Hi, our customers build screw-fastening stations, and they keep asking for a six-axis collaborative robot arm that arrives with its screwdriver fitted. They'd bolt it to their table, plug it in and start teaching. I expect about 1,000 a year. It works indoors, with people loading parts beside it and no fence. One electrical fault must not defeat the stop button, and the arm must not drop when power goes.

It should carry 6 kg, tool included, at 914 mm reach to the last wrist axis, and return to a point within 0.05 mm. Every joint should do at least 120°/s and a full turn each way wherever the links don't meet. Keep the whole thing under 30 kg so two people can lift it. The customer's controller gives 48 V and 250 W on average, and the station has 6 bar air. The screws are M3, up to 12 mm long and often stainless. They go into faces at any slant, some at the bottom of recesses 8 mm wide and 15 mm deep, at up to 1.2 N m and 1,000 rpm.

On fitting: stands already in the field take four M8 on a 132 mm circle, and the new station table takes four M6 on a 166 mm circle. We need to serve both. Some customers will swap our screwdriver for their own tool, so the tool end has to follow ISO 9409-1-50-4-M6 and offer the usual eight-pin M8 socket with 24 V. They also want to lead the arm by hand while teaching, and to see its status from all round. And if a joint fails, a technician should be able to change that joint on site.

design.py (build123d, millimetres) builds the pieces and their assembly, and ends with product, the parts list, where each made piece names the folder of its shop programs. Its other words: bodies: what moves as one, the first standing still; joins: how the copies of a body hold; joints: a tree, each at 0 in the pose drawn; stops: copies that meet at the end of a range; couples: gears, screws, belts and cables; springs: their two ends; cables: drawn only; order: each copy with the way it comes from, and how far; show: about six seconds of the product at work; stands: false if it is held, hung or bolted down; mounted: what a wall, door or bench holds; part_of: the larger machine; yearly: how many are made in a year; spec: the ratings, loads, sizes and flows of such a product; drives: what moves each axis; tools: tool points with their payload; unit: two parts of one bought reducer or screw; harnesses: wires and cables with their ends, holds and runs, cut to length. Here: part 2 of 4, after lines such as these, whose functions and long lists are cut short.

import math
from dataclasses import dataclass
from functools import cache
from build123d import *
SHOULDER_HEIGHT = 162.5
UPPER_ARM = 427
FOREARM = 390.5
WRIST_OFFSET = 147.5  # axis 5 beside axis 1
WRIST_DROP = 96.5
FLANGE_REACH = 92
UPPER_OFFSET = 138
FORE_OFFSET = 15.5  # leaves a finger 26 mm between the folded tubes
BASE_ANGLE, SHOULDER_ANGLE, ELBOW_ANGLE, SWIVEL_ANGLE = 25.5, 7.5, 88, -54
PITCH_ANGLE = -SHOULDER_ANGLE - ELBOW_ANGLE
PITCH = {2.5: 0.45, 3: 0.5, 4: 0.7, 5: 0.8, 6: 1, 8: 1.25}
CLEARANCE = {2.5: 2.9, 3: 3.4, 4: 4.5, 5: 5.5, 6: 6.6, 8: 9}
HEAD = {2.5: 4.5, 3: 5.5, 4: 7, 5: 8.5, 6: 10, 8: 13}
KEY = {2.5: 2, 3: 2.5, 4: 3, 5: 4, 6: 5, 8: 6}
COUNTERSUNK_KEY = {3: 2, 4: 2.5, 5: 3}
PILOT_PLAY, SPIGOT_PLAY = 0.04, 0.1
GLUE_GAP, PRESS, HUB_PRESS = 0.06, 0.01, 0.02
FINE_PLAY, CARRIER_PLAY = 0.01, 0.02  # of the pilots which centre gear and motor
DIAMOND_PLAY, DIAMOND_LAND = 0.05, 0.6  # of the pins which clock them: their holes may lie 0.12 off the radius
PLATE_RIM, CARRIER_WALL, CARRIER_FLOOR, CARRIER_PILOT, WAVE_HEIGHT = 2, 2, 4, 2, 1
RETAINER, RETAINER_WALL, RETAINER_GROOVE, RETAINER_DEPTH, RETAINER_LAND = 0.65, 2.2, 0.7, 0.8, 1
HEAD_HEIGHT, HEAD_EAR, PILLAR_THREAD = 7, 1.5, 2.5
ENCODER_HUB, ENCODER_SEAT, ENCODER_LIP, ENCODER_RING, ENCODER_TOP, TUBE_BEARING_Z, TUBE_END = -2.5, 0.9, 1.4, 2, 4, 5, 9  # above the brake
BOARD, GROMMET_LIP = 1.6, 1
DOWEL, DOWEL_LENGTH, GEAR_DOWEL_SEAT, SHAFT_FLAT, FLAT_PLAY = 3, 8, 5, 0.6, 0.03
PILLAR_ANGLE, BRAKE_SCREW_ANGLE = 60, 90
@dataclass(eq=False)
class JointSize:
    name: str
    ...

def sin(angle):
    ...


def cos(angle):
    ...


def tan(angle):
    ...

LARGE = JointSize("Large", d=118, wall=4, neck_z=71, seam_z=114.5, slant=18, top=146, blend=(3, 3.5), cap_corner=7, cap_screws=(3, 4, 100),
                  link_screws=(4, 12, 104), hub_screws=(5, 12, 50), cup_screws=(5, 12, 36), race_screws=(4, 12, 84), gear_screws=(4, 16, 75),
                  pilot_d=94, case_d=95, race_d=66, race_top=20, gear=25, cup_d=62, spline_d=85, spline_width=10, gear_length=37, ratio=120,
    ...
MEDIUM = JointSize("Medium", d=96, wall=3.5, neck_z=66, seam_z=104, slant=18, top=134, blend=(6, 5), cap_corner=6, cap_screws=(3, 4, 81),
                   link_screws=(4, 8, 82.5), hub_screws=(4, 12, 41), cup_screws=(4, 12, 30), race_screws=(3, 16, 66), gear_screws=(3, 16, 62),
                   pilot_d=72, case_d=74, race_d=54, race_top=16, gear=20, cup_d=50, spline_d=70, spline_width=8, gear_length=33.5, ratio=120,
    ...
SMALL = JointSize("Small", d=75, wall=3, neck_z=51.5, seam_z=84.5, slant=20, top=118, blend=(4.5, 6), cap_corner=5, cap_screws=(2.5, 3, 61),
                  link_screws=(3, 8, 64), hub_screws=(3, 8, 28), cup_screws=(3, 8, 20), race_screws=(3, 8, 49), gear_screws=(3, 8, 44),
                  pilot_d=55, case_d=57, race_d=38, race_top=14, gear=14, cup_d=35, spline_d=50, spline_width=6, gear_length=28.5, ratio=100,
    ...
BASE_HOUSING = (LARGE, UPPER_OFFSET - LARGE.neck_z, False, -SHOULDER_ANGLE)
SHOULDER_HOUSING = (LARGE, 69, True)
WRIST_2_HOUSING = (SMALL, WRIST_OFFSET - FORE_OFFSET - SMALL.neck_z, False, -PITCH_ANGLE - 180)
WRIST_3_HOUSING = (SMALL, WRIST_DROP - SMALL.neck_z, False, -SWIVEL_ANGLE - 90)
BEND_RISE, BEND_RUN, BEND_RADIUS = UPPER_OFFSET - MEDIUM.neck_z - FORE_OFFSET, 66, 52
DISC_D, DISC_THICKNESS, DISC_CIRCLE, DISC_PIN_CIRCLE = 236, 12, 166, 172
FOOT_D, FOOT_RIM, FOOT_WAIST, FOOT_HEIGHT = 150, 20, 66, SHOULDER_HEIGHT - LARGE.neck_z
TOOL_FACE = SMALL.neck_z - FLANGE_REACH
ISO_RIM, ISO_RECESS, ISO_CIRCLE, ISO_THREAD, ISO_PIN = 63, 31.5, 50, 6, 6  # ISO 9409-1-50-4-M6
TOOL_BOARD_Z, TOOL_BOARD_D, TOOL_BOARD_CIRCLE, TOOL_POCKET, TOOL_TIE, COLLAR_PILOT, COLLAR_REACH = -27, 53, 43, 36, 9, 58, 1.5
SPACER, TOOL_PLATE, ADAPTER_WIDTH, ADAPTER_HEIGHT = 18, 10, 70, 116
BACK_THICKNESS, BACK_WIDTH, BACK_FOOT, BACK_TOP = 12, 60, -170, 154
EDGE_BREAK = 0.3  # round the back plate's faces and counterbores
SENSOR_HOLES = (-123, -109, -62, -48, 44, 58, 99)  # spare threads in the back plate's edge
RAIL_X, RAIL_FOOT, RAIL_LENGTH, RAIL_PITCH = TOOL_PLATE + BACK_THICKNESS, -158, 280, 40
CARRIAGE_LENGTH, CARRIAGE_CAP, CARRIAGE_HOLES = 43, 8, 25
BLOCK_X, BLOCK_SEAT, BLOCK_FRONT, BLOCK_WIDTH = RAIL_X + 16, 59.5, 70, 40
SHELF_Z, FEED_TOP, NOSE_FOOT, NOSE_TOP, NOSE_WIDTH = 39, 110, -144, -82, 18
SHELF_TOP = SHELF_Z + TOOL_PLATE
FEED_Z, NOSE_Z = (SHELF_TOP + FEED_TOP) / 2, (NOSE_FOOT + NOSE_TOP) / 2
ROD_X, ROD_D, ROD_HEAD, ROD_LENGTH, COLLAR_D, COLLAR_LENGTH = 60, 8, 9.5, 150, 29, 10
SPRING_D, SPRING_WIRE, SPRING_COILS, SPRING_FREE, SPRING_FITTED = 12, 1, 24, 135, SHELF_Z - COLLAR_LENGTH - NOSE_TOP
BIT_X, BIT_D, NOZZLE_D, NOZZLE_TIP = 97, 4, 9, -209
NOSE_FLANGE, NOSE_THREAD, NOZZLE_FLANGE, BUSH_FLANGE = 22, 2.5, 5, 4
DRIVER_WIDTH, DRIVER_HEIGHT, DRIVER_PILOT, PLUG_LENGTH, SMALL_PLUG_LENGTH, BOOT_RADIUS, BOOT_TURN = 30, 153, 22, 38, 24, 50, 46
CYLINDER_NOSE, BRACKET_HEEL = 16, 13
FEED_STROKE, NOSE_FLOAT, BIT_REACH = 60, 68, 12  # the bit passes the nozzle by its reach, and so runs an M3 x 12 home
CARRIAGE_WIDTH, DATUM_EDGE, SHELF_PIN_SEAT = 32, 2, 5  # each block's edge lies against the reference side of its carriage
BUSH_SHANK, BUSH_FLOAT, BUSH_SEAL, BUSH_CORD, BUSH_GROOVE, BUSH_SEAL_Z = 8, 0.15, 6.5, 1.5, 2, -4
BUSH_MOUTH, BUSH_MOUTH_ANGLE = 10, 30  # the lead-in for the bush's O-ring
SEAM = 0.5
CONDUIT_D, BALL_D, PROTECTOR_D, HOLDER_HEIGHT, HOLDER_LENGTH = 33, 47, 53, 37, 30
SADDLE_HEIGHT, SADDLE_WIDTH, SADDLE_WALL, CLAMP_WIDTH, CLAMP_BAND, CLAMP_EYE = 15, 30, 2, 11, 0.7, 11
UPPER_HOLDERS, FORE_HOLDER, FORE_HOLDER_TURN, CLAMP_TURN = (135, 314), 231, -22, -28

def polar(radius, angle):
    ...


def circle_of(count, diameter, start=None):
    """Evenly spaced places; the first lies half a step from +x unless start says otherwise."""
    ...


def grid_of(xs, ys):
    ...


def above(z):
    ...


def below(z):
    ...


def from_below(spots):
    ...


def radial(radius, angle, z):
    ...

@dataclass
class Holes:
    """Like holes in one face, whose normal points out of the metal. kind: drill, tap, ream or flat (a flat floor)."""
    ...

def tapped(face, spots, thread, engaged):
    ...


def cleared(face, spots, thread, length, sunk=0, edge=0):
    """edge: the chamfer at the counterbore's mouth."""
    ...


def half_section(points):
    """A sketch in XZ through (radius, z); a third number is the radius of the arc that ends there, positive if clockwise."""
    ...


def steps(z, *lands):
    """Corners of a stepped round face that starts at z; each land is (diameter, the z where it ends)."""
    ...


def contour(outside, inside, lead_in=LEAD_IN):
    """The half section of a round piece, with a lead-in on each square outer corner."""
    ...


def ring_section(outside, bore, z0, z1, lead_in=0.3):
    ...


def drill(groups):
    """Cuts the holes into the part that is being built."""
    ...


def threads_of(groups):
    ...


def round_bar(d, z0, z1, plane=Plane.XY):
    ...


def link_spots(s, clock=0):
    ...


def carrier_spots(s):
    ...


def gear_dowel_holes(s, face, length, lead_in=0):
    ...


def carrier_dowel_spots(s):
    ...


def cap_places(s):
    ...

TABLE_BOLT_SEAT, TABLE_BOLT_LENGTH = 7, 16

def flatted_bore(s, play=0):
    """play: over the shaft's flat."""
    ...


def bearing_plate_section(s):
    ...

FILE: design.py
def bearing_plate_holes(s):
    return [cleared(below(s.spline_top), circle_of(*s.gear_screws[1:]), s.gear_screws[0], PLATE_RIM), gear_dowel_holes(s, below(s.spline_top), PLATE_RIM)]


def make_bearing_plate(s):
    with BuildPart() as plate:
        revolve(half_section(bearing_plate_section(s)), Axis.Z)
        if s.retained:
            revolve(ring_section(s.bearing_d + 2 * RETAINER_DEPTH, s.shaft_d, s.front_bearing_top, s.front_bearing_top + RETAINER_GROOVE, 0), Axis.Z, mode=Mode.SUBTRACT)
        drill(bearing_plate_holes(s))
    return plate.part


def make_retaining_ring(s):
    """Shuts the front bearing in, which then takes the wave generator's thrust both ways."""
    with BuildPart() as ring:
        with BuildSketch():
            Circle(s.bearing_d / 2 + RETAINER_DEPTH)
            Circle(s.bearing_d / 2 + RETAINER_DEPTH - RETAINER_WALL, mode=Mode.SUBTRACT)
            Rectangle(3, s.bearing_d, align=(Align.CENTER, Align.MIN), mode=Mode.SUBTRACT)
        extrude(amount=RETAINER)
    return ring.part


def input_shaft_seats(s):
    """Diameter, from and to of the ground seats: wave generator; seal and front bearing; rear bearing; brake disc and encoder ring."""
    cam, end = input_shaft_flats(s)
    return [(s.end_d + HUB_PRESS, *cam), (s.shaft_d + PRESS, cam[1], s.front_bearing_top), (s.shaft_d + PRESS, s.floor_z, end[0]), (s.end_d - PILOT_PLAY, *end)]


def input_shaft_section(s, stock=0):
    d = s.shaft_d
    cam, front, rear, end = ((seat + 2 * stock, to) for seat, _, to in input_shaft_seats(s))
    outside = steps(s.spline_z, cam, front, (d + 2.5, s.rotor_z - 1), (d + 5, s.rotor_z), (d + 3 - GLUE_GAP, s.rotor_top), (d + 2.5, s.floor_z), rear, end)
    return contour(outside, steps(s.spline_z, (s.tube_d + 1, end[1])), 0.3)


def input_shaft_flats(s):
    """From and to: under the wave generator, and under brake disc and encoder ring."""
    return [(s.spline_z, s.spline_top - 1), (s.lip_top + 0.5, s.brake_top + ENCODER_SEAT)]


def make_input_shaft(s):
    with BuildPart() as shaft:
        revolve(half_section(input_shaft_section(s)), Axis.Z)
        for start, end in input_shaft_flats(s):
            with Locations((s.end_d / 2 - SHAFT_FLAT, 0, start)):
                Box(2, s.end_d, end - start, align=(Align.MIN, Align.CENTER, Align.MIN), mode=Mode.SUBTRACT)
    return shaft.part


def make_ring(outside, bore, width, lead_in=0.3):
    """A bearing's ring or a seal."""
    with BuildPart() as ring:
        revolve(ring_section(outside, bore, 0, width, lead_in), Axis.Z)
    return ring.part


def make_ball_race(bearing, outer):
    _, bore, outside, width = bearing
    parting, ball = bore + 0.32 * (outside - bore), 0.1 * (outside - bore)
    with BuildPart() as race:
        add(make_ring(outside, parting + 0.1, width) if outer else make_ring(parting, bore, width))
        with Locations((0, 0, width / 2)):
            Torus(parting / 2, ball + FINE_PLAY * outer, mode=Mode.SUBTRACT if outer else Mode.ADD)
    return race.part


WAVE_WIDTH, WAVE_PLAY, WAVE_SQUEEZE, STEEL_MODULUS = 2.2, 0.3, 0.1, 200000


def wave_force(s):
    """120, 85 and 74 N, at under 1300 MPa: more than the gear's thrust at rated torque (101, 63 and 20 N; at the peak 174, 113 and 52 N)."""
    strip, waves, free = s.wave
    mean = s.bearing_d - 2 * WAVE_PLAY - WAVE_WIDTH
    rate = STEEL_MODULUS * WAVE_WIDTH * strip ** 3 * waves ** 4 / (2.4 * mean ** 3) * (mean + WAVE_WIDTH) / (mean - WAVE_WIDTH)
    return round(rate * (free - WAVE_HEIGHT))


def make_wave_spring(s):
    """Preloads both bearings through the rear one's outer ring, which slides in its seat."""
    strip, waves, _ = s.wave
    rise, outside = (WAVE_HEIGHT - strip) / 2, s.bearing_d / 2 - WAVE_PLAY
    rims = [Edge.make_spline([(*polar(r, angle), rise + (rise + WAVE_SQUEEZE) * cos(waves * angle)) for angle in range(0, 360, 15)], periodic=True, parameters=list(range(25)))
            for r in (outside - WAVE_WIDTH, outside)]
    with BuildPart() as spring:
        add(Solid.extrude(Face.make_surface_from_curves(*rims), (0, 0, strip)))
    return spring.part


def make_rotor(s):
    with BuildPart() as rotor:
        revolve(ring_section(s.rotor_d, s.shaft_d + 3, s.rotor_z, s.rotor_top, 0), Axis.Z)
        with BuildSketch(above(s.rotor_z)):  # the gaps between sixteen magnets
            with PolarLocations(s.rotor_d / 2, 16):
                Rectangle(3, 0.8)
        extrude(amount=s.motor_length, mode=Mode.SUBTRACT)
    return rotor.part


LEAD_BLOCK = 4


def lead_outlet(s):
    """The face of the potted block from which the motor's leads run outward, under the brake."""
    return radial(s.lead_r + LEAD_BLOCK / 2, s.lead_angle, s.stator_top + LEAD_BLOCK / 2)


def make_stator(s):
    with BuildPart() as stator:  # potted windings
        inside = steps(s.stator_z, (s.rotor_d + 4, s.rotor_z), (s.rotor_d + 1, s.rotor_top), (s.rotor_d + 4, s.stator_top))
        revolve(half_section(contour(steps(s.stator_z, (s.motor_d - GLUE_GAP, s.stator_top)), inside)), Axis.Z)
        with BuildSketch(lead_outlet(s)):
            Rectangle(LEAD_BLOCK, s.lead_width - 1)
        extrude(amount=-LEAD_BLOCK / 2 - 1)
    return stator.part


def motor_carrier_section(s):
    foot = s.carrier_z + 0.2
    outside = steps(foot, (s.carrier_d - CARRIER_PLAY, s.land_z), (s.land_d - 1.5, s.flange_top), (s.carrier_d, s.brake_z), (s.bearing_d + 6 - 0.1, s.lip_top))
    inside = steps(foot, (s.motor_d, s.stator_top), (s.motor_d - 3, s.floor_z), (s.bearing_d + FINE_PLAY, s.lip_top - 1), (s.bearing_d - 5, s.lip_top))
    return contour(outside, inside)


def pillar_spots(s):
    return circle_of(3, s.pillar_circle, PILLAR_ANGLE)


def brake_spots(s):
    return circle_of(3, s.pillar_circle, BRAKE_SCREW_ANGLE)


def motor_carrier_holes(s):
    return [cleared(below(s.land_z), from_below(carrier_spots(s)), s.gear_screws[0], s.carrier_flange),
            Holes(below(s.land_z), circle_of(*s.cap_screws[1:]), s.cap_screws[0], s.carrier_flange, "tap", through=True),
            Holes(below(s.land_z), carrier_dowel_spots(s), DOWEL + 0.05, s.carrier_flange, "ream", through=True),
            Holes(above(s.brake_z), brake_spots(s), 3, s.brake_z - s.stator_top, "tap", through=True),
            *([Holes(above(s.brake_z), BRIDGE_SCREWS, BRIDGE_THREAD, s.brake_z - s.stator_top, "tap", through=True)] if s is LARGE else [])]


def make_motor_carrier(s):
    _, count, circle = s.link_screws
    with BuildPart() as carrier:
        revolve(half_section(motor_carrier_section(s)), Axis.Z)
        with BuildSketch(above(s.land_z)):  # the key's way to the link screws
            with PolarLocations(circle / 2 + 5, count, start_angle=s.link_angle):
                SlotCenterToCenter(10, s.key_notch)
        extrude(amount=s.carrier_flange, mode=Mode.SUBTRACT)
        with BuildSketch(above(s.stator_top)):  # the way for the motor's leads
            with PolarLocations(s.lead_r + 5, 1, start_angle=s.lead_angle):
                SlotCenterToCenter(10, s.lead_width)
        extrude(amount=s.brake_z - s.stator_top, mode=Mode.SUBTRACT)
        drill(motor_carrier_holes(s))
    return carrier.part


# The heat bridge of the large joints: along x it spans the row of MOSFETs; across it, its land lies under them and its leg beside the brake
BRIDGE_SPAN, BRIDGE_LAND, BRIDGE_LEG = (-19.5, 10), (-24, -16.5), (-44.4, -38.4)
BRIDGE_SCREWS, BRIDGE_THREAD, BRIDGE_GRIP = grid_of((-4, 4), [-40.8]), 2.5, 21
THERMAL_PAD, THERMAL_GAP, PIN_ROOM = 2.5, 2, 3.5
PHASE_PITCH, MOSFET_ROW, SHUNT_ROW, PAD_DENT = 10.5, (-4.7, -22), (-4.9, -18.4), 0.9


def heat_bridge_section(s):
    (back, face), (heel, toe), head = BRIDGE_LEG, BRIDGE_LAND, -s.head_d / 2 - 0.5
    arm, tongue, seat, deck, land = s.brake_top + 2, s.brake_top + HEAD_HEIGHT + 0.5, s.brake_z + BRIDGE_GRIP, s.board_z - PIN_ROOM, s.board_z - THERMAL_GAP
    return [(back, s.brake_z), (face, s.brake_z), (face, arm), (head, arm), (head, tongue), (toe, tongue), (toe, land), (heel, land), (heel, deck),
            (face + 0.4, deck), (face + 0.4, seat), (back, seat)]


def make_heat_bridge(s):
    """Leads the MOSFETs' 5 W past the brake into the motor carrier, and so to the casting: 3.7 K/W with its pad."""
    start, end = BRIDGE_SPAN
    with BuildPart() as bridge:
        with BuildSketch(Plane.YZ.offset(start)):
            Polygon(*heat_bridge_section(s), align=None)
        extrude(amount=end - start)
        drill(heat_bridge_holes(s))
    return bridge.part


def heat_bridge_holes(s):
    return [cleared(above(s.brake_z + BRIDGE_GRIP), BRIDGE_SCREWS, BRIDGE_THREAD, BRIDGE_GRIP)]


def make_thermal_pad():
    """As it lies squeezed against the board's copper, with the dents that the MOSFETs and their shunts make."""
    with BuildPart() as pad:
        with Locations((BRIDGE_SPAN[0], BRIDGE_LAND[0])):
            Box(BRIDGE_SPAN[1] - BRIDGE_SPAN[0], BRIDGE_LAND[1] - BRIDGE_LAND[0], THERMAL_GAP, align=Align.MIN)
        with BuildSketch(above(THERMAL_GAP)):
            with Locations(MOSFET_ROW), GridLocations(PHASE_PITCH, 0, 3, 1):
                Rectangle(7.6, 4)
            with Locations(SHUNT_ROW), GridLocations(2 * PHASE_PITCH, 0, 2, 1):
                Rectangle(4.2, 1.8)
        extrude(amount=-PAD_DENT, mode=Mode.SUBTRACT)
    return pad.part


BRAKE_GRIP = 6  # under its screws' heads
DISC_FLOAT = 0.3  # each way along the shaft


def brake_holes(s):
    return [tapped(above(s.brake_top), pillar_spots(s), PILLAR_THREAD, 5), cleared(above(s.brake_top), brake_spots(s), 3, s.brake_length, sunk=s.brake_length - BRAKE_GRIP)]


def make_brake_body(s):
    with BuildPart() as body:
        inside = steps(s.brake_z, (s.bearing_d + 6, s.lip_top + 0.5), (s.shaft_d + 4, s.brake_top - 5.2), (s.pillar_circle - 11, s.brake_top - 2.8), (s.shaft_d + 4, s.brake_top))
        revolve(half_section(contour(steps(s.brake_z, (s.brake_d, s.brake_top)), inside, 0.3)), Axis.Z)
        drill(brake_holes(s))
    return body.part


def make_brake_disc(s):
    with BuildPart() as disc:
        add(round_bar(s.shaft_d + 3, s.lip_top + 0.5 + DISC_FLOAT, s.brake_top + ENCODER_HUB - DISC_FLOAT))
        add(round_bar(s.pillar_circle - 12, s.brake_top - 5, s.brake_top - 3))
        extrude(flatted_bore(s, FLAT_PLAY), s.top, mode=Mode.SUBTRACT)
    return disc.part


def puller_holes(s, output):
    """Two threads by which an encoder ring is drawn off its seat."""
    circle, depth = (s.tube_end_d + 5, ENCODER_TOP - ENCODER_RING) if output else (s.shaft_d + 9, ENCODER_TOP - 0.4)
    return [Holes(above(s.brake_top + ENCODER_TOP), circle_of(2, circle), 2.5, depth, "tap", through=True)]


def make_motor_encoder_ring(s):
    """Slides onto the shaft's flat until its lip lies on the shaft's end, and is bonded there, so that no press force passes the bearings."""
    with BuildPart() as ring:
        add([round_bar(s.head_d - 4, s.brake_top + 0.4, s.brake_top + ENCODER_TOP), round_bar(s.shaft_d + 3, s.brake_top + ENCODER_HUB, s.brake_top + ENCODER_SEAT)])
        add([round_bar(s.shaft_d + 4, s.brake_top + ENCODER_LIP, s.top), round_bar(s.end_d - 2, 0, s.top)], mode=Mode.SUBTRACT)
        extrude(flatted_bore(s, FLAT_PLAY), s.brake_top + ENCODER_SEAT, mode=Mode.SUBTRACT)
        drill(puller_holes(s, False))
    return ring.part


def make_output_encoder_ring(s):
    """Lies on the tube's shoulder, and its hub reaches up to the bearing's inner ring."""
    foot, top = s.brake_top + ENCODER_RING, s.brake_top + TUBE_BEARING_Z - 0.1
    with BuildPart() as ring:
        outside = steps(foot, (s.shaft_d + 3, s.brake_top + ENCODER_TOP), (s.tube_end_d + 1.5, top))
        revolve(half_section(contour(outside, steps(foot, (s.tube_end_d - FINE_PLAY - PRESS, top)), 0.2)), Axis.Z)
        drill(puller_holes(s, True))
    return ring.part


def make_encoder_head(s):
    """Its bearing centres it on the cable tube before the pillars clamp it, and then carries the tube's end."""
    seat = s.tube_bearing[2]
    with BuildPart() as head:
        with BuildSketch(above(s.brake_top)):
            with PolarLocations(s.pillar_circle / 4, 3, start_angle=PILLAR_ANGLE):
                SlotCenterToCenter(s.pillar_circle / 2, 7)
        extrude(amount=HEAD_EAR)
        add([round_bar(s.head_d, s.brake_top, s.brake_top + HEAD_HEIGHT), round_bar(seat + 4, s.brake_top, s.brake_top + TUBE_END)])
        add([round_bar(s.head_d - 3, 0, s.brake_top + ENCODER_TOP + 0.4), round_bar(seat - 1.6, 0, s.top), round_bar(seat - PRESS, s.brake_top + TUBE_BEARING_Z, s.top)], mode=Mode.SUBTRACT)
        drill([cleared(above(s.brake_top + HEAD_EAR), pillar_spots(s), PILLAR_THREAD, HEAD_EAR)])
    return head.part


BOARD_HOLE, BOARD_NOTCH = 2.7, 3.8


def make_drive_board(s):
    """The wires from the shaft pass its bore, and those from the neck the keyhole in its rim."""
    with BuildPart() as board:
        with BuildSketch():
            Circle(s.board_d / 2)
            with Locations((0, 0), (s.keyhole_x, 0)):
                Circle(s.board_bore / 2, mode=Mode.SUBTRACT)
            with Locations(pillar_spots(s)):
                Circle(BOARD_HOLE / 2, mode=Mode.SUBTRACT)
            with cap_places(s):
                Circle(BOARD_NOTCH, mode=Mode.SUBTRACT)
            with Locations(link_spots(s)):
                Circle(s.key_notch / 2, mode=Mode.SUBTRACT)
        extrude(amount=BOARD)
    return board.part


def make_tool_board():
    with BuildPart() as board:
        with BuildSketch():
            Circle(TOOL_BOARD_D / 2)
            with Locations(circle_of(3, TOOL_BOARD_CIRCLE) + grid_of([TOOL_TIE], (-3.5, 3.5))):  # screws and cable tie
                Circle(BOARD_HOLE / 2, mode=Mode.SUBTRACT)
        extrude(amount=BOARD)
    return board.part


GROMMET_BORE = {LARGE: 6, MEDIUM: 4.5, SMALL: 3.5}


def make_grommet(s):
    """Sits in the board's bore or keyhole."""
    with BuildPart() as grommet:
        top = BOARD + GROMMET_LIP
        outside = steps(-GROMMET_LIP, (s.board_bore + 2, 0), (s.board_bore, BOARD), (s.board_bore + 2, top))
        revolve(half_section(contour(outside, steps(-GROMMET_LIP, (GROMMET_BORE[s], top)), 0.3)), Axis.Z)
    return grommet.part


# ================================================================ standard parts
def hexagon(across_flats, z):
    with BuildSketch(above(z)) as sketch:
        RegularPolygon(across_flats / 2, 6, major_radius=False, rotation=30)
    return sketch.sketch


@cache
def make_cap_screw(d, length):  # ISO 4762
    with BuildPart() as screw:
        revolve(half_section([(0, -length), (0.38 * d, -length), (d / 2, 0.12 * d - length), (d / 2, 0), (HEAD[d] / 2, 0), (HEAD[d] / 2, 0.9 * d), (HEAD[d] / 2 - 0.1 * d, d), (0, d)]), Axis.Z)
        extrude(hexagon(KEY[d], d), -0.55 * d, mode=Mode.SUBTRACT)
    return screw.part


@cache
def make_hex_screw(d, length, across_flats, height):  # ISO 4017
    with BuildPart() as screw:
        revolve(half_section([(0, -length), (0.38 * d, -length), (d / 2, 0.12 * d - length), (d / 2, 0), (0, 0)]), Axis.Z)
        extrude(hexagon(across_flats, 0), height)
    return screw.part


@cache
def make_countersunk_screw(d, length):  # ISO 10642
    with BuildPart() as screw:
        revolve(half_section([(0, -length), (0.4 * d, -length), (d / 2, 0.1 * d - length), (d / 2, -0.62 * d), (1.12 * d, 0), (0, 0)]), Axis.Z)
        extrude(hexagon(COUNTERSUNK_KEY[d], 0), -0.45 * d, mode=Mode.SUBTRACT)
    return screw.part


def make_set_screw(d, length):  # ISO 4026
    with BuildPart() as screw:
        revolve(ring_section(d, 0, -length, 0), Axis.Z)
        extrude(hexagon(d / 2, 0), -d / 2, mode=Mode.SUBTRACT)
    return screw.part


def make_nut(d, across_flats, height):  # ISO 4032 and 4035
    with BuildPart() as nut:
        extrude(hexagon(across_flats, 0), height)
        add(round_bar(d, 0, height), mode=Mode.SUBTRACT)
    return nut.part


def make_dowel(d, length):  # ISO 2338
    return make_ring(d, 0, length)


def make_diamond_pin(d, length, seat):
    """Round where it is pressed into its seat; beyond that, it bears only on two lands that face along y."""
    with BuildPart() as pin:
        revolve(half_section(contour(steps(0, (d + PRESS, seat), (d, length)), steps(0, (0, length)), 0.3)), Axis.Z)
        with BuildSketch(above(seat)):
            Circle(d)
            flank = [(DIAMOND_LAND / 2, -d / 2), (0.35 * d, 0), (DIAMOND_LAND / 2, d / 2)]
            Polygon(*flank, *[(-x, -y) for x, y in flank], align=None, mode=Mode.SUBTRACT)
        extrude(amount=length, mode=Mode.SUBTRACT)
    return pin.part


def make_o_ring(bore, cord):
    with BuildPart() as ring:
        Torus((bore + cord) / 2, cord / 2)
    return ring.part


def pillar_threads(d, length, stud):
    return [{"male": True, "d": d, "pitch": PITCH[d], "from": [0, 0, 0], "to": [0, 0, -stud]},
            {"male": False, "d": d, "pitch": PITCH[d], "from": [0, 0, length], "to": [0, 0, max(length - 8, 1)]}]


def make_pillar(d, length, stud):
    with BuildPart() as pillar:
        extrude(hexagon(d + 2.5, 0), length)
        add(round_bar(d, -stud, 0))
        add(round_bar(d, max(length - 8, 1), length), mode=Mode.SUBTRACT)
    return pillar.part


# ================================================================ the screwdriver: x out of the tool flange, z up along the rail
def front(x):
    return Plane.YZ.offset(x)


def back(x):
    return Plane((x, 0, 0), x_dir=(0, -1, 0), z_dir=(-1, 0, 0))


def flank(x, y, z):
    return Plane((x, y, z), x_dir=(0, 0, 1), z_dir=(0, y, 0))


def outline(plane, corners):
    """A sketch that is symmetric about the plane's x axis, from the corners (x, y, radius) of one half."""
    corners = [(x, -y, r) for x, y, r in corners] + corners[::-1]
    with BuildSketch(plane) as sketch:
        Polygon(*[corner[:2] for corner in corners], align=None)
        for x, y, radius in corners:
            fillet(sketch.vertices().sort_by_distance((x, y))[0], radius)
    return sketch.sketch


ADAPTER_SCREWS = grid_of((-24, 24), (-30, 30))
RAIL_SCREWS = [(0, RAIL_FOOT + RAIL_PITCH * (k + 0.5)) for k in range(RAIL_LENGTH // RAIL_PITCH)]
BRACKET_SCREWS = grid_of((-20, 20), [BACK_TOP - 1.5 * TOOL_PLATE])
STOP_SCREWS = grid_of((-16, 16), [BACK_FOOT + TOOL_PLATE / 2])
COLLAR_SCREWS = grid_of([ROD_X], (-9.5, 9.5))
SHELF_SCREWS = grid_of([49], (-15, 15))
SHELF_PINS = grid_of([65], (-15.5, 15.5))
DRIVER_SCREWS = grid_of((-12, 12), (-12, 12))
BUFFER_SPOTS = grid_of([56], (-14, 14))
OUTLET_FACE = flank(TOOL_PLATE / 2, ADAPTER_WIDTH / 2, 46)
OUTLET_SCREWS = grid_of((-6, 6), [0])
VACUUM_PORT = flank(BIT_X, -NOSE_WIDTH / 2, -121)
NOSE_FRONT, NOSE_SCREWS = BIT_X + NOSE_FLANGE / 2, grid_of((-8, 8), [0])
COLLAR_SET_SCREW = Plane((ROD_X + COLLAR_D / 2, 0, SHELF_Z - COLLAR_LENGTH / 2), z_dir=(1, 0, 0))


def carriage_screws(z):
    return grid_of((-CARRIAGE_HOLES / 2, CARRIAGE_HOLES / 2), (z - CARRIAGE_HOLES / 2, z + CARRIAGE_HOLES / 2))


def tool_adapter_holes():
    return [cleared(front(TOOL_PLATE), circle_of(4, ISO_CIRCLE), ISO_THREAD, TOOL_PLATE, sunk=6.5), Holes(front(TOOL_PLATE), ADAPTER_SCREWS, 5, TOOL_PLATE, "tap", through=True),
            Holes(back(0), [(0, ISO_CIRCLE / 2)], ISO_PIN, TOOL_PLATE, "ream", through=True), tapped(OUTLET_FACE, OUTLET_SCREWS, 4, 7)]


def make_tool_adapter():
    with BuildPart() as plate:
        with BuildSketch(front(0)):
            RectangleRounded(ADAPTER_WIDTH, ADAPTER_HEIGHT, 1)
        extrude(amount=TOOL_PLATE)
        add(round_bar(ISO_RECESS - PILOT_PLAY, -4, 0, front(0)))
        drill(tool_adapter_holes())
    return plate.part


def back_plate_holes():
    spare = Plane((TOOL_PLATE + BACK_THICKNESS / 2, -BACK_WIDTH / 2, 0), x_dir=(0, 0, 1), z_dir=(0, -1, 0))
    return [cleared(front(RAIL_X), ADAPTER_SCREWS, 5, BACK_THICKNESS, sunk=5.5, edge=EDGE_BREAK), Holes(front(RAIL_X), RAIL_SCREWS, 3, BACK_THICKNESS, "tap", through=True),
            cleared(back(TOOL_PLATE), BRACKET_SCREWS + STOP_SCREWS, 4, BACK_THICKNESS, sunk=4.5, edge=EDGE_BREAK), tapped(spare, [(z, 0) for z in SENSOR_HOLES], 3, 5)]


def make_back_plate():
    with BuildPart() as plate:
        with BuildSketch(front(TOOL_PLATE)):
            with Locations((0, (BACK_FOOT + BACK_TOP) / 2)):
                RectangleRounded(BACK_WIDTH, BACK_TOP - BACK_FOOT, 1)
        extrude(amount=BACK_THICKNESS)
        chamfer(plate.faces().filter_by(Axis.X).edges(), EDGE_BREAK)
        drill(back_plate_holes())
    return plate.part


def cylinder_bracket_holes():
    return [Holes(above(BACK_TOP), [(ROD_X, 0)], CYLINDER_NOSE + 0.2, TOOL_PLATE, through=True), Holes(back(RAIL_X), BRACKET_SCREWS, 4, BRACKET_HEEL, "tap", through=True)]


def make_cylinder_bracket():
    with BuildPart() as bracket:
        extrude(outline(above(BACK_TOP), [(RAIL_X, BACK_WIDTH / 2, 1), (48, BACK_WIDTH / 2, 3), (ROD_X + 16, 12, 4)]), -TOOL_PLATE)
        extrude(outline(above(BACK_TOP), [(RAIL_X, BACK_WIDTH / 2, 1), (RAIL_X + BRACKET_HEEL, BACK_WIDTH / 2, 1)]), -2 * TOOL_PLATE)
        drill(cylinder_bracket_holes())
    return bracket.part


def end_stop_holes():
    return [Holes(above(BACK_FOOT + TOOL_PLATE), BUFFER_SPOTS, 4, TOOL_PLATE, "tap", through=True), tapped(back(RAIL_X), STOP_SCREWS, 4, 8.5)]


def make_end_stop():
    with BuildPart() as stop:  # forked to pass the guide rod
        extrude(outline(above(BACK_FOOT), [(RAIL_X, 26, 1), (62, 26, 2), (70, 18, 2), (70, 6, 1), (ROD_X - 7, 6, 5.5)]), TOOL_PLATE)
        drill(end_stop_holes())
    return stop.part


def carriage_rebate():
    """The carriage's seat in the back of a block; what it leaves standing is the datum edge."""
    with BuildPart() as rebate:
        with Locations((BLOCK_X, CARRIAGE_WIDTH / 2, 0)):
            Box(DATUM_EDGE, BLOCK_WIDTH, 2 * RAIL_LENGTH, align=(Align.MAX, Align.MAX, Align.CENTER))
    return rebate.part


def feed_block_holes():
    return [cleared(front(BLOCK_FRONT), carriage_screws(FEED_Z), 3, BLOCK_FRONT - BLOCK_X, sunk=BLOCK_FRONT - BLOCK_SEAT),
            tapped(above(FEED_TOP), [(ROD_X, 0)], 6, 10), tapped(below(SHELF_TOP), COLLAR_SCREWS + SHELF_SCREWS, 4, 10.5),
            Holes(below(SHELF_TOP), SHELF_PINS, DOWEL, SHELF_PIN_SEAT, "ream")]


def make_feed_block():
    with BuildPart() as block:
        extrude(outline(above(SHELF_TOP), [(BLOCK_X - DATUM_EDGE, BLOCK_WIDTH / 2, 1), (BLOCK_FRONT, BLOCK_WIDTH / 2, 1)]), FEED_TOP - SHELF_TOP)
        add(carriage_rebate(), mode=Mode.SUBTRACT)
        drill(feed_block_holes())
    return block.part


def driver_shelf_holes():
    under = below(SHELF_Z)
    return [cleared(under, COLLAR_SCREWS, 4, TOOL_PLATE), cleared(under, SHELF_SCREWS, 4, TOOL_PLATE, sunk=4.5),
            cleared(under, [(BIT_X + x, y) for x, y in DRIVER_SCREWS], 3, TOOL_PLATE, sunk=3.5), Holes(under, [(BIT_X, 0)], DRIVER_PILOT, TOOL_PLATE, "ream", through=True),
            Holes(under, SHELF_PINS, DOWEL + 0.02, TOOL_PLATE, "ream", through=True)]


def make_driver_shelf():
    with BuildPart() as shelf:
        extrude(outline(above(SHELF_Z), [(BLOCK_X + 5, BLOCK_WIDTH / 2, 1), (BIT_X + 19, BLOCK_WIDTH / 2, 3)]), TOOL_PLATE)
        drill(driver_shelf_holes())
    return shelf.part


def nose_block_holes():
    height, axis = NOSE_TOP - NOSE_FOOT, [(BIT_X, 0)]
    return [Holes(back(BLOCK_X), carriage_screws(NOSE_Z), CLEARANCE[3], BLOCK_SEAT - BLOCK_X, through=True),
            Holes(front(BLOCK_FRONT + 2), carriage_screws(NOSE_Z), HEAD[3] + 0.5, BLOCK_FRONT + 2 - BLOCK_SEAT, "flat"),
            Holes(above(NOSE_TOP), [(ROD_X, 0)], ROD_D + 0.3, height, through=True), Holes(above(NOSE_TOP), axis, 6, height, through=True),
            Holes(above(NOSE_TOP), axis, NOZZLE_D, 9, "ream"), Holes(below(NOSE_FOOT), axis, NOZZLE_D, 13, "ream"), Holes(VACUUM_PORT, [(0, 0)], 5, 7.5, "tap", through=True),
            *(tapped(face, [(BIT_X + x, y) for x, y in NOSE_SCREWS], NOSE_THREAD, 5) for face in (above(NOSE_TOP), below(NOSE_FOOT)))]


def make_nose_block():
    with BuildPart() as block:
        corners = [(BLOCK_X - DATUM_EDGE, BLOCK_WIDTH / 2, 1), (BLOCK_SEAT, BLOCK_WIDTH / 2, 1), (BLOCK_FRONT - 1, NOSE_WIDTH / 2, 9), (NOSE_FRONT, NOSE_WIDTH / 2, 3)]
        extrude(outline(above(NOSE_FOOT), corners), NOSE_TOP - NOSE_FOOT)
        add(carriage_rebate(), mode=Mode.SUBTRACT)
        drill(nose_block_holes())
        with Locations((BIT_X, 0, NOSE_TOP)):
            Cone(0, BUSH_MOUTH / 2, BUSH_MOUTH / 2 / tan(BUSH_MOUTH_ANGLE), align=(Align.CENTER, Align.CENTER, Align.MAX), mode=Mode.SUBTRACT)
    return block.part


def rod_collar_section():
    return contour(steps(0, (COLLAR_D, COLLAR_LENGTH)), steps(0, (ROD_HEAD, COLLAR_LENGTH)))


def rod_collar_holes():
    return [cleared(below(0), [(0, y) for _, y in COLLAR_SCREWS], 4, COLLAR_LENGTH, sunk=4.5),
            Holes(radial(COLLAR_D / 2, 0, COLLAR_LENGTH / 2), [(0, 0)], 4, (COLLAR_D - ROD_HEAD) / 2 + 0.6, "tap", through=True)]


def make_rod_collar():
    with BuildPart() as collar:
        revolve(half_section(rod_collar_section()), Axis.Z)
        drill(rod_collar_holes())
    return collar.part


def guide_rod_section():
    """Its shoulder ends the nose's float."""
    return contour(steps(-ROD_LENGTH, (ROD_D, NOSE_TOP + NOSE_FLOAT - SHELF_Z), (ROD_HEAD - PILOT_PLAY, 0)), steps(-ROD_LENGTH, (0, 0)), 0.3)

def make_guide_rod():
    with BuildPart() as rod:
        revolve(half_section(guide_rod_section()), Axis.Z)
    return rod.part


def make_nose_spring():
    """Shot-peened, as it works between 210 and 720 MPa at every screw."""
    return make_ring(SPRING_D, SPRING_D - 2 * SPRING_WIRE, SPRING_FITTED, 0)


def nozzle_section():
    """The pocket in its tip centres the head of an M3 screw, which the vacuum holds there"""
    tip = NOZZLE_TIP - NOSE_FOOT
    return contour(steps(tip, (7, tip + 20), (NOZZLE_D, -NOZZLE_FLANGE), (NOSE_FLANGE, 0), (NOZZLE_D - PILOT_PLAY, 12)), steps(tip, (HEAD[3] + 0.2, tip + 3), (5, 12)), 0.3)


NOZZLE_HOLES, BUSH_HOLES = [cleared(Plane.XY, NOSE_SCREWS, NOSE_THREAD, NOZZLE_FLANGE)], [cleared(above(BUSH_FLANGE), NOSE_SCREWS, NOSE_THREAD, BUSH_FLANGE)]


def make_nozzle():
    with BuildPart() as nozzle:
        revolve(half_section(nozzle_section()), Axis.Z)
        Box(2 * NOSE_FLANGE, NOSE_WIDTH, RAIL_LENGTH, mode=Mode.INTERSECT)
        drill(NOZZLE_HOLES)
    return nozzle.part


def bit_bush_section():
    return contour(steps(-BUSH_SHANK, (NOZZLE_D - 2 * BUSH_FLOAT, 0), (NOSE_FLANGE, BUSH_FLANGE)), steps(-BUSH_SHANK, (BIT_D + 0.1, BUSH_FLANGE)))


def make_bit_bush():
    """Floats on the O-ring that seals it until the bit has centred it; only then are its screws put in."""
    with BuildPart() as bush:
        revolve(half_section(bit_bush_section()), Axis.Z)
        revolve(ring_section(NOZZLE_D, BUSH_SEAL + 0.1, BUSH_SEAL_Z - BUSH_GROOVE / 2, BUSH_SEAL_Z + BUSH_GROOVE / 2, 0), Axis.Z, mode=Mode.SUBTRACT)
        Box(2 * NOSE_FLANGE, NOSE_WIDTH, RAIL_LENGTH, mode=Mode.INTERSECT)
        drill(BUSH_HOLES)
    return bush.part


def rail_section(play):
    with BuildSketch() as section:  # miniature guide, size 15
        Rectangle(10 + play, 15 + 2 * play, align=(Align.MIN, Align.CENTER))
        with Locations(grid_of([7], (-7.5, 7.5))):
            Circle(1.2 - play, mode=Mode.SUBTRACT)
    return section.sketch


def make_rail():
    with BuildPart() as rail:
        extrude(Pos(0, 0, RAIL_FOOT) * rail_section(0), RAIL_LENGTH)
        drill([cleared(front(10), RAIL_SCREWS, 3, 10, sunk=4.5)])
    return rail.part


CARRIAGE_THREADS = [Holes(front(BLOCK_X - RAIL_X), carriage_screws(0), 3, 4.5, "tap")]


def make_carriage(length, inset):
    """The steel body, or with an inset the plastic end cap that turns the balls round."""
    with BuildPart() as carriage:
        with Locations((4, 0, 0)):
            Box(BLOCK_X - RAIL_X - 4 - inset, CARRIAGE_WIDTH - 2 * inset, length, align=(Align.MIN, Align.CENTER, Align.CENTER))
        extrude(rail_section(0.04), length, both=True, mode=Mode.SUBTRACT)
        drill([] if inset else CARRIAGE_THREADS)
    return carriage.part


CYLINDER_PORTS = [flank(0, 11, z) for z in (8, 97)]
CYLINDER_THREADS = [Holes(port, [(0, 0)], 5, 8.5, "tap", through=True) for port in CYLINDER_PORTS]
PISTON_FOOT, PISTON_LENGTH = 14 + FEED_STROKE, 12


def make_cylinder_barrel():
    with BuildPart() as barrel:  # ISO 6432 mounting, bore 16
        outside = steps(-19, (CYLINDER_NOSE, 0), (24, 16), (20, 88), (24, 106), (16, 121))
        revolve(half_section(contour(outside, steps(-19, (6.1, 4), (8, PISTON_FOOT - FEED_STROKE), (16, PISTON_FOOT + PISTON_LENGTH), (8, 101), (0, 121)), 0.6)), Axis.Z)
        with Locations([(x, 0, 114) for x in (-8, 8)]):
            Box(4, 16, 16, mode=Mode.SUBTRACT)
        add([round_bar(9, 0, 2, port) for port in CYLINDER_PORTS], mode=Mode.SUBTRACT)
        drill(CYLINDER_THREADS + [Holes(front(6), [(0, 114)], 6, 12, through=True)])
    return barrel.part


def make_piston():
    end = FEED_TOP - 10 - BACK_TOP
    with BuildPart() as piston:
        revolve(half_section(contour(steps(end, (6, PISTON_FOOT), (15.9, PISTON_FOOT + PISTON_LENGTH)), steps(end, (0, PISTON_FOOT + PISTON_LENGTH)))), Axis.Z)
    return piston.part


FITTING_RISE = 10


def make_elbow_fitting(tube, reach):
    with BuildPart() as fitting:  # M5 stud toward -z, push-in mouth toward +x
        add(round_bar(5, -4, 0))
        extrude(hexagon(7.5, 0), 4)
        revolve(ring_section(tube + 7, 0, 3, FITTING_RISE + tube / 2 + 4.5, 1.5), Axis.Z)
        mouth = Plane((0, 0, FITTING_RISE), z_dir=(1, 0, 0))
        add([round_bar(tube + 5, 0, reach - 3, mouth), round_bar(tube + 2, 0, reach, mouth), round_bar(tube + 5, reach - 1.5, reach, mouth)])  # with its release collar
        add([round_bar(2.5, -4, FITTING_RISE + 2), round_bar(2, 0, reach, mouth)], mode=Mode.SUBTRACT)
    return fitting.part


TRANSDUCER_Y, TRANSDUCER_FOOT, TRANSDUCER_TOP, TRANSDUCER_WIDTH, TRANSDUCER_DEPTH = -21.5, 27, 67, 21, 13
DRIVER_NOSE, CHUCK_END, BIT_SHANK = -37, -48, 16
DRIVER_THREADS = [tapped(below(0), DRIVER_SCREWS, 3, 5.5), Holes(above(DRIVER_HEIGHT), [(0, 0)], 12, 9, "tap", fine=1),
                  Holes(above(TRANSDUCER_TOP), [(0, TRANSDUCER_Y)], 8, 9, "tap", fine=1)]


def seam(plane, width, depth, radius):
    """The groove where a cover meets a body of this outline."""
    with BuildPart() as groove:
        with BuildSketch(plane):
            Rectangle(width + 2, depth + 2)
            RectangleRounded(width - 2 * SEAM, depth - 2 * SEAM, radius, mode=Mode.SUBTRACT)
        extrude(amount=SEAM)
    return groove.part


def sunk_screw(d, depth):
    """The room round a screw of a bought unit, whose head stands on a floor at this depth."""
    with BuildPart() as room:
        add(round_bar(HEAD[d] + 1, -depth, 0))
        add(Pos(0, 0, -depth) * make_cap_screw(d, 2 * d), mode=Mode.SUBTRACT)
    return room.part


def make_driver_body():
    cover = Plane((0, -DRIVER_WIDTH / 2 - TRANSDUCER_DEPTH, (TRANSDUCER_FOOT + TRANSDUCER_TOP) / 2), x_dir=(1, 0, 0), z_dir=(0, -1, 0))
    screws = places_on(above(DRIVER_HEIGHT), grid_of((-10.5, 10.5), (-10.5, 10.5))) + places_on(cover, grid_of((-6.5, 6.5), (-11, 6)))
    with BuildPart() as body:
        for width, height in ((DRIVER_WIDTH + 6, 3), (DRIVER_WIDTH, DRIVER_HEIGHT)):
            with BuildSketch():
                RectangleRounded(width, width, 3)
            extrude(amount=height)
        for depth, foot, top in ((TRANSDUCER_DEPTH, TRANSDUCER_FOOT, TRANSDUCER_TOP), (8, 8, TRANSDUCER_FOOT)):  # the torque transducer
            with Locations((0, -DRIVER_WIDTH / 2, foot)):
                Box(TRANSDUCER_WIDTH, depth, top - foot, align=(Align.CENTER, Align.MAX, Align.MIN))
        revolve(half_section([(0, 0), *steps(0, (DRIVER_PILOT - PILOT_PLAY, -16)), (7.5, DRIVER_NOSE), *steps(DRIVER_NOSE, (8.06, -12)), (0, -12)]), Axis.Z)
        add([seam(above(DRIVER_HEIGHT - 3), DRIVER_WIDTH, DRIVER_WIDTH, 3 - SEAM), seam(cover.offset(-2), TRANSDUCER_WIDTH, TRANSDUCER_TOP - TRANSDUCER_FOOT, SEAM),
             *(place * sunk_screw(2.5, 2.7) for place in screws)], mode=Mode.SUBTRACT)
        drill(DRIVER_THREADS)
    return body.part


def bit_shank(play):
    with BuildPart() as shank:  # 4 mm half-moon shank
        add(round_bar(BIT_D + play, 0, BIT_SHANK))
        with Locations((play, 0, BIT_SHANK)):
            Box(BIT_D, 2 * BIT_D, 5, align=(Align.MIN, Align.CENTER, Align.MAX), mode=Mode.SUBTRACT)
    return shank.part


def make_driver_spindle():
    with BuildPart() as spindle:
        revolve(half_section(contour(steps(CHUCK_END, (11, DRIVER_NOSE - 0.5), (8, -12.1)), steps(CHUCK_END, (0, -12.1)))), Axis.Z)
        add(Pos(0, 0, CHUCK_END) * bit_shank(0.04), mode=Mode.SUBTRACT)
    return spindle.part


def make_bit():
    tip = NOZZLE_TIP - BIT_REACH + FEED_STROKE - SHELF_TOP - CHUCK_END
    with BuildPart() as bit:
        add(bit_shank(0))
        revolve(half_section([(0, tip), (0.6, tip), (BIT_D / 2, tip + 3), (BIT_D / 2, 0), (0, 0)]), Axis.Z)
        with BuildSketch(above(tip)):
            with GridLocations(2.7, 2.7, 2, 2):
                Rectangle(2, 2)
        extrude(amount=5, mode=Mode.SUBTRACT)
    return bit.part


def make_round_plug(thread, d, length):
    with BuildPart() as plug:
        revolve(half_section(contour(steps(-7, (thread, 0), (0.85 * d, 0.2 * length), (d, 0.55 * length), (0.85 * d, length)), steps(-7, (0, length)))), Axis.Z)
    return plug.part


def boot_section(share):
    angle = share * BOOT_TURN
    return Plane((BOOT_RADIUS * (1 - cos(angle)), 0, BOOT_RADIUS * sin(angle)), x_dir=(0, 1, 0), z_dir=(sin(angle), 0, cos(angle)))


def make_cable_boot():
    foot, tip, ribs = 16, 11, 6
    with BuildPart() as boot:
        for share in (0, 0.5, 1):
            with BuildSketch(boot_section(share)):
                Circle((foot + share * (tip - foot)) / 2 - 0.8)
        loft()
        for share in ((k + 0.5) / ribs for k in range(ribs)):
            add(round_bar(foot + share * (tip - foot), -2.2, 2.2, boot_section(share)))
    return boot.part


CLIP_RISE = 5


def make_hose_clip():
    with BuildPart() as clip:
        with BuildSketch(Plane.YZ):
            Circle(CLIP_RISE - 0.5)
            with Locations((CLIP_RISE, 0)):
                Rectangle(1.5, 10, align=(Align.MAX, Align.CENTER))
            Circle(3, mode=Mode.SUBTRACT)
        extrude(amount=4, both=True)
    return clip.part


def make_buffer():
    height = NOSE_FOOT - BACK_FOOT - TOOL_PLATE
    with BuildPart() as buffer:
        revolve(half_section(contour(steps(-8, (4, 0), (11, height)), steps(-8, (0, height)), 0.6)), Axis.Z)
    return buffer.part


# ================================================================ the dress pack: z along the link, x from its tube to the conduit
SADDLE_SCREWS = grid_of((-7, 7), [0])


def saddle_holes():
    return [cleared(front(SADDLE_HEIGHT), SADDLE_SCREWS, 4, SADDLE_WALL), Holes(back(0), SADDLE_SCREWS, 8, SADDLE_WALL, through=True)]


def make_saddle():
    with BuildPart() as saddle:
        with BuildSketch(Plane.XZ):
            with Locations((SADDLE_HEIGHT / 2, 0)):
                Rectangle(SADDLE_HEIGHT, HOLDER_LENGTH)
                Rectangle(SADDLE_HEIGHT - 2 * SADDLE_WALL, HOLDER_LENGTH - 2 * SADDLE_WALL, mode=Mode.SUBTRACT)
        extrude(amount=SADDLE_WIDTH / 2, both=True)
        drill(saddle_holes())
    return saddle.part


HOLDER_THREADS = [tapped(back(-HOLDER_HEIGHT), SADDLE_SCREWS, 4, 8)]


def make_conduit_holder():
    with BuildPart() as holder:
        with BuildSketch():
            Circle(BALL_D / 2)
            Polygon((-HOLDER_HEIGHT, -18), (0, -BALL_D / 2 + 1), (0, BALL_D / 2 - 1), (-HOLDER_HEIGHT, 18), align=None)
        extrude(amount=HOLDER_LENGTH / 2, both=True)
        with BuildSketch():  # latch and hinge
            with Locations(grid_of([4], (-BALL_D / 2, BALL_D / 2))):
                RectangleRounded(20, 9, 3)
        extrude(amount=HOLDER_LENGTH / 2 - 4, both=True)
        add(round_bar(CONDUIT_D, -HOLDER_LENGTH, HOLDER_LENGTH), mode=Mode.SUBTRACT)
        with Locations((BALL_D / 2 - 3, 0)):  # the slot for a strap
            Box(2.5, BALL_D, HOLDER_LENGTH - 10, mode=Mode.SUBTRACT)
        with Locations(grid_of([0], (-BALL_D / 2 - 2, BALL_D / 2 + 2))):  # where the lid meets the base
            Box(2 * SEAM, 6, HOLDER_LENGTH, mode=Mode.SUBTRACT)
        drill(HOLDER_THREADS)
    return holder.part


def clamp_bolt_face(tube_d, side):
    return Plane(Rot(0, 0, CLAMP_TURN) * flank(-tube_d / 2 - 5.5, side * (CLAMP_EYE + 4.5), 0).location)


def make_band_clamp(tube_d):
    """Passes through the saddle and draws it onto the tube; a bolt draws its two eyes together."""
    r = tube_d / 2
    corner = Vector(r + SADDLE_WALL, SADDLE_WIDTH / 2 + 1)
    leaves = math.degrees(math.atan2(corner.Y, corner.X) + math.acos(r / corner.length))
    with BuildPart() as clamp:
        with BuildSketch() as loop:
            with BuildLine():
                Polyline(polar(r, -leaves), (corner.X, -corner.Y), corner, polar(r, leaves))
                ThreePointArc(polar(r, leaves), (-r, 0), polar(r, -leaves))
            inside = make_face()
            offset(amount=CLAMP_BAND)
            with Locations(Rot(0, 0, CLAMP_TURN)), Locations(grid_of([-r - 4], (-CLAMP_EYE, CLAMP_EYE))):
                RectangleRounded(14, 9, 2)
            with Locations(Rot(0, 0, CLAMP_TURN)), Locations(grid_of([-r - 5.5], (-CLAMP_EYE, CLAMP_EYE))):
                RectangleRounded(11 - 2 * CLAMP_BAND, 9 - 2 * CLAMP_BAND, 2 - CLAMP_BAND, mode=Mode.SUBTRACT)
            add(inside, mode=Mode.SUBTRACT)
        extrude(loop.sketch, CLAMP_WIDTH / 2, both=True)
        drill([cleared(clamp_bolt_face(tube_d, 1), [(0, 0)], 5, 2 * CLAMP_EYE + 9)])
    return clamp.part


def make_trunnion():
    with BuildPart() as trunnion:
        with BuildSketch():
            RectangleRounded(10.9 - 2 * CLAMP_BAND, 9 - 2 * CLAMP_BAND, 2 - CLAMP_BAND)
        extrude(amount=CLAMP_WIDTH / 2, both=True)
        drill([cleared(flank(0, 4.5, 0), [(0, 0)], 5, 9)])
    return trunnion.part


def ball_shells(d, screw_x):
    """Two half shells that meet in the XZ plane, and the two screws that close them round the conduit."""
    with BuildPart() as ball:
        Sphere(d / 2, rotation=(90, 0, 0))
        add(Plane.XZ.offset(-SEAM / 2).location * make_ring(d + 2, d - 2 * SEAM, SEAM, 0), mode=Mode.SUBTRACT)
        add([place * sunk_screw(3, d / 2 - 7) for place in places_on(Plane.XZ.offset(d / 2), grid_of((-screw_x, screw_x), [0]))], mode=Mode.SUBTRACT)
    return ball.part


def make_ball_protector():
    with BuildPart() as ball:
        add(ball_shells(PROTECTOR_D, 20.5))
        add(round_bar(CONDUIT_D, -BALL_D, BALL_D), mode=Mode.SUBTRACT)
    return ball.part


CONDUIT_END = Plane((-17, 60, 51), z_dir=(0.7, -0.2, -0.7))
OUTLET = Plane(CONDUIT_END.origin, x_dir=(1, 0, 0), z_dir=(0, -0.6, 0.8)).offset(27)
OUTLET_FOOT = 5


def make_conduit_end():
    """The ball that ends the conduit, with its outlet and its foot on the tool adapter."""
    with BuildPart() as end:
        add(CONDUIT_END.location * ball_shells(BALL_D, 14))
        add(round_bar(26, -20, 0, OUTLET))
        with BuildSketch(OUTLET_FACE):
            with Locations((0, -11)):
                Rectangle(22, 32)
        extrude(amount=OUTLET_FOOT)
        drill([cleared(OUTLET_FACE.offset(OUTLET_FOOT + BALL_D), OUTLET_SCREWS, 4, OUTLET_FOOT + BALL_D, sunk=BALL_D)])
    return end.part


# ================================================================ where the links stand
def frame(origin, x, z):
    return Plane(origin, x_dir=x, z_dir=z).location


X, Y, Z = Vector(1, 0, 0), Vector(0, 1, 0), Vector(0, 0, 1)
ON_TABLE = Pos(0, 0, TABLE_BOLT_LENGTH + TABLE_BOLT_SEAT - DISC_THICKNESS)  # the screws reach down into the table's slots
ON_FOOT = ON_TABLE * Pos(0, 0, DISC_THICKNESS)
ON_TURRET = ON_FOOT * Pos(0, 0, SHOULDER_HEIGHT) * Rot(0, 0, BASE_ANGLE)
ON_UPPER_ARM = ON_TURRET * Rot(0, SHOULDER_ANGLE, 0)
ON_FOREARM = ON_UPPER_ARM * Pos(0, 0, UPPER_ARM) * Rot(0, ELBOW_ANGLE, 0)
ON_WRIST_1 = ON_FOREARM * Pos(0, -WRIST_OFFSET, FOREARM) * Rot(0, PITCH_ANGLE, 0)
ON_WRIST_2 = ON_WRIST_1 * Pos(0, 0, -WRIST_DROP) * Rot(0, 0, SWIVEL_ANGLE)
ON_FLANGE = ON_WRIST_2 * Pos(FLANGE_REACH, 0, 0)
ON_TOOL = ON_FLANGE * Pos(SPACER, 0, 0)
ON_UPPER_TUBE = ON_UPPER_ARM * frame((0, -UPPER_OFFSET, SHOULDER_HOUSING[1]), -Y, Z)
ON_FORE_TUBE = ON_FOREARM * frame((0, -FORE_OFFSET, BEND_RUN), -Y, Z)


@dataclass(eq=False)
class ArmJoint:
    name: str
    size: JointSize
    number: int  # among the joints of its size
    housing: Location
    output: Location  # of the link that its flange is screwed to
    housing_body: str
    output_body: str
    housing_copy: str
    angle: float
    travel: float
    speed: float


J1 = ArmJoint("base", LARGE, 1, ON_TURRET * frame((0, 0, -LARGE.neck_z), -Y, Z), ON_FOOT * Pos(0, 0, FOOT_HEIGHT),
              "turret", "foot", "Base housing-1", BASE_ANGLE, 360, 150)
J2 = ArmJoint("shoulder", LARGE, 2, ON_UPPER_ARM * frame((0, -BASE_HOUSING[1], 0), Z, -Y), ON_TURRET * frame((0, -BASE_HOUSING[1], 0), Z, -Y),
              "upper arm", "turret", "Shoulder housing-1", -SHOULDER_ANGLE, 360, 150)
J3 = ArmJoint("elbow", MEDIUM, 1, ON_UPPER_ARM * frame((0, MEDIUM.neck_z - UPPER_OFFSET, UPPER_ARM), -Z, -Y), ON_FOREARM * frame((0, MEDIUM.neck_z - UPPER_OFFSET, 0), Z, -Y),
              "upper arm", "forearm", "Elbow housing-1", -ELBOW_ANGLE, 360, 180)
J4 = ArmJoint("wrist 1", SMALL, 1, ON_FOREARM * frame((0, -FORE_OFFSET - SMALL.neck_z, FOREARM), -Z, Y), ON_WRIST_1 * frame((0, WRIST_2_HOUSING[1], 0), Z, Y),
              "forearm", "wrist link", "First wrist housing-1", PITCH_ANGLE, 360, 230)
J5 = ArmJoint("wrist 2", SMALL, 2, ON_WRIST_1 * frame((0, 0, -SMALL.neck_z), Y, Z), ON_WRIST_2 * frame((0, 0, WRIST_3_HOUSING[1]), -X, Z),
              "wrist link", "hand link", "Second wrist housing-1", SWIVEL_ANGLE, 360, 230)
J6 = ArmJoint("wrist 3", SMALL, 3, ON_WRIST_2 * frame((SMALL.neck_z, 0, 0), Z, -X), ON_FLANGE * frame((TOOL_FACE, 0, 0), Z, -X),
              "hand link", "tool", "Third wrist housing-1", 0, 360, 230)
JOINTS = [J1, J2, J3, J4, J5, J6]


def at(place, *point):
    return list((place * Pos(*point)).position)


def way(place, *direction):
    return list((place * Pos(*direction)).position - place.position)


# ================================================================ what each joint is built from
def made(folder, material, finish, holes=(), **more):
    return {"folder": folder, "material": material, "finish": finish, **({"threads": threads_of(holes)} if threads_of(holes) else {}), **more}


def bought(name, grams, finish="steel", material="steel", holes=(), threads=()):
    threads = threads_of(holes) + list(threads)
    return {"bought": name, "grams": grams, "finish": finish, "material": material, **({"threads": threads} if threads else {})}


def stud(d, pitch, start, end):
    return [{"male": True, "d": d, "pitch": pitch, "from": [0, 0, start], "to": [0, 0, end]}]


def places_on(face, spots):
    return [face.location * Pos(*spot) for spot in spots]


def lifted(*heights):
    return [Pos(0, 0, z) for z in heights]


def cap_screws(d, length, face, spots, finish="blackened steel"):
    return lambda: make_cap_screw(d, length), places_on(face, spots), {"bought": f"ISO4762 M{d}x{length}", "finish": finish}


def dowels(d, length, z, spots):
    return lambda: make_dowel(d, length), places_on(above(z), spots), {"bought": f"ISO2338 {d}x{length}"}


def diamond_pin(d, length):
    return bought(f"diamond locating pin {d} x {length}, hardened, with m6 shank", round(0.005 * d * d * length, 1))


def clocking_pins(d, length, seat, z, spots):
    return lambda: make_diamond_pin(d, length, seat), places_on(above(z - seat), spots), diamond_pin(d, length)


def pillars(d, length, stud_length, z, spots):
    entry = bought(f"hexagon pillar M{d} x {length}, male and female", round(0.025 * d * d * length, 1), "brass", "brass", threads=pillar_threads(d, length, stud_length))
    return lambda: make_pillar(d, length, stud_length), places_on(above(z), spots), entry


CAST, ALLOY = "aluminium A356", "aluminium 6061-T6"  # the castings are used as cast: their bulkheads and threads are sized for a yield of 90 MPa
WHITE, BLUE, SILVER, BLACK = "#f2f3f4 paint", "#3440a8 rubber", "aluminium", "#34353d anodised aluminium"
HERE = [Location()]
BRAKE_TORQUE, MOTOR_TORQUE = {LARGE: 2, MEDIUM: 1, SMALL: 0.3}, {LARGE: 1.4, MEDIUM: 0.7, SMALL: 0.25}
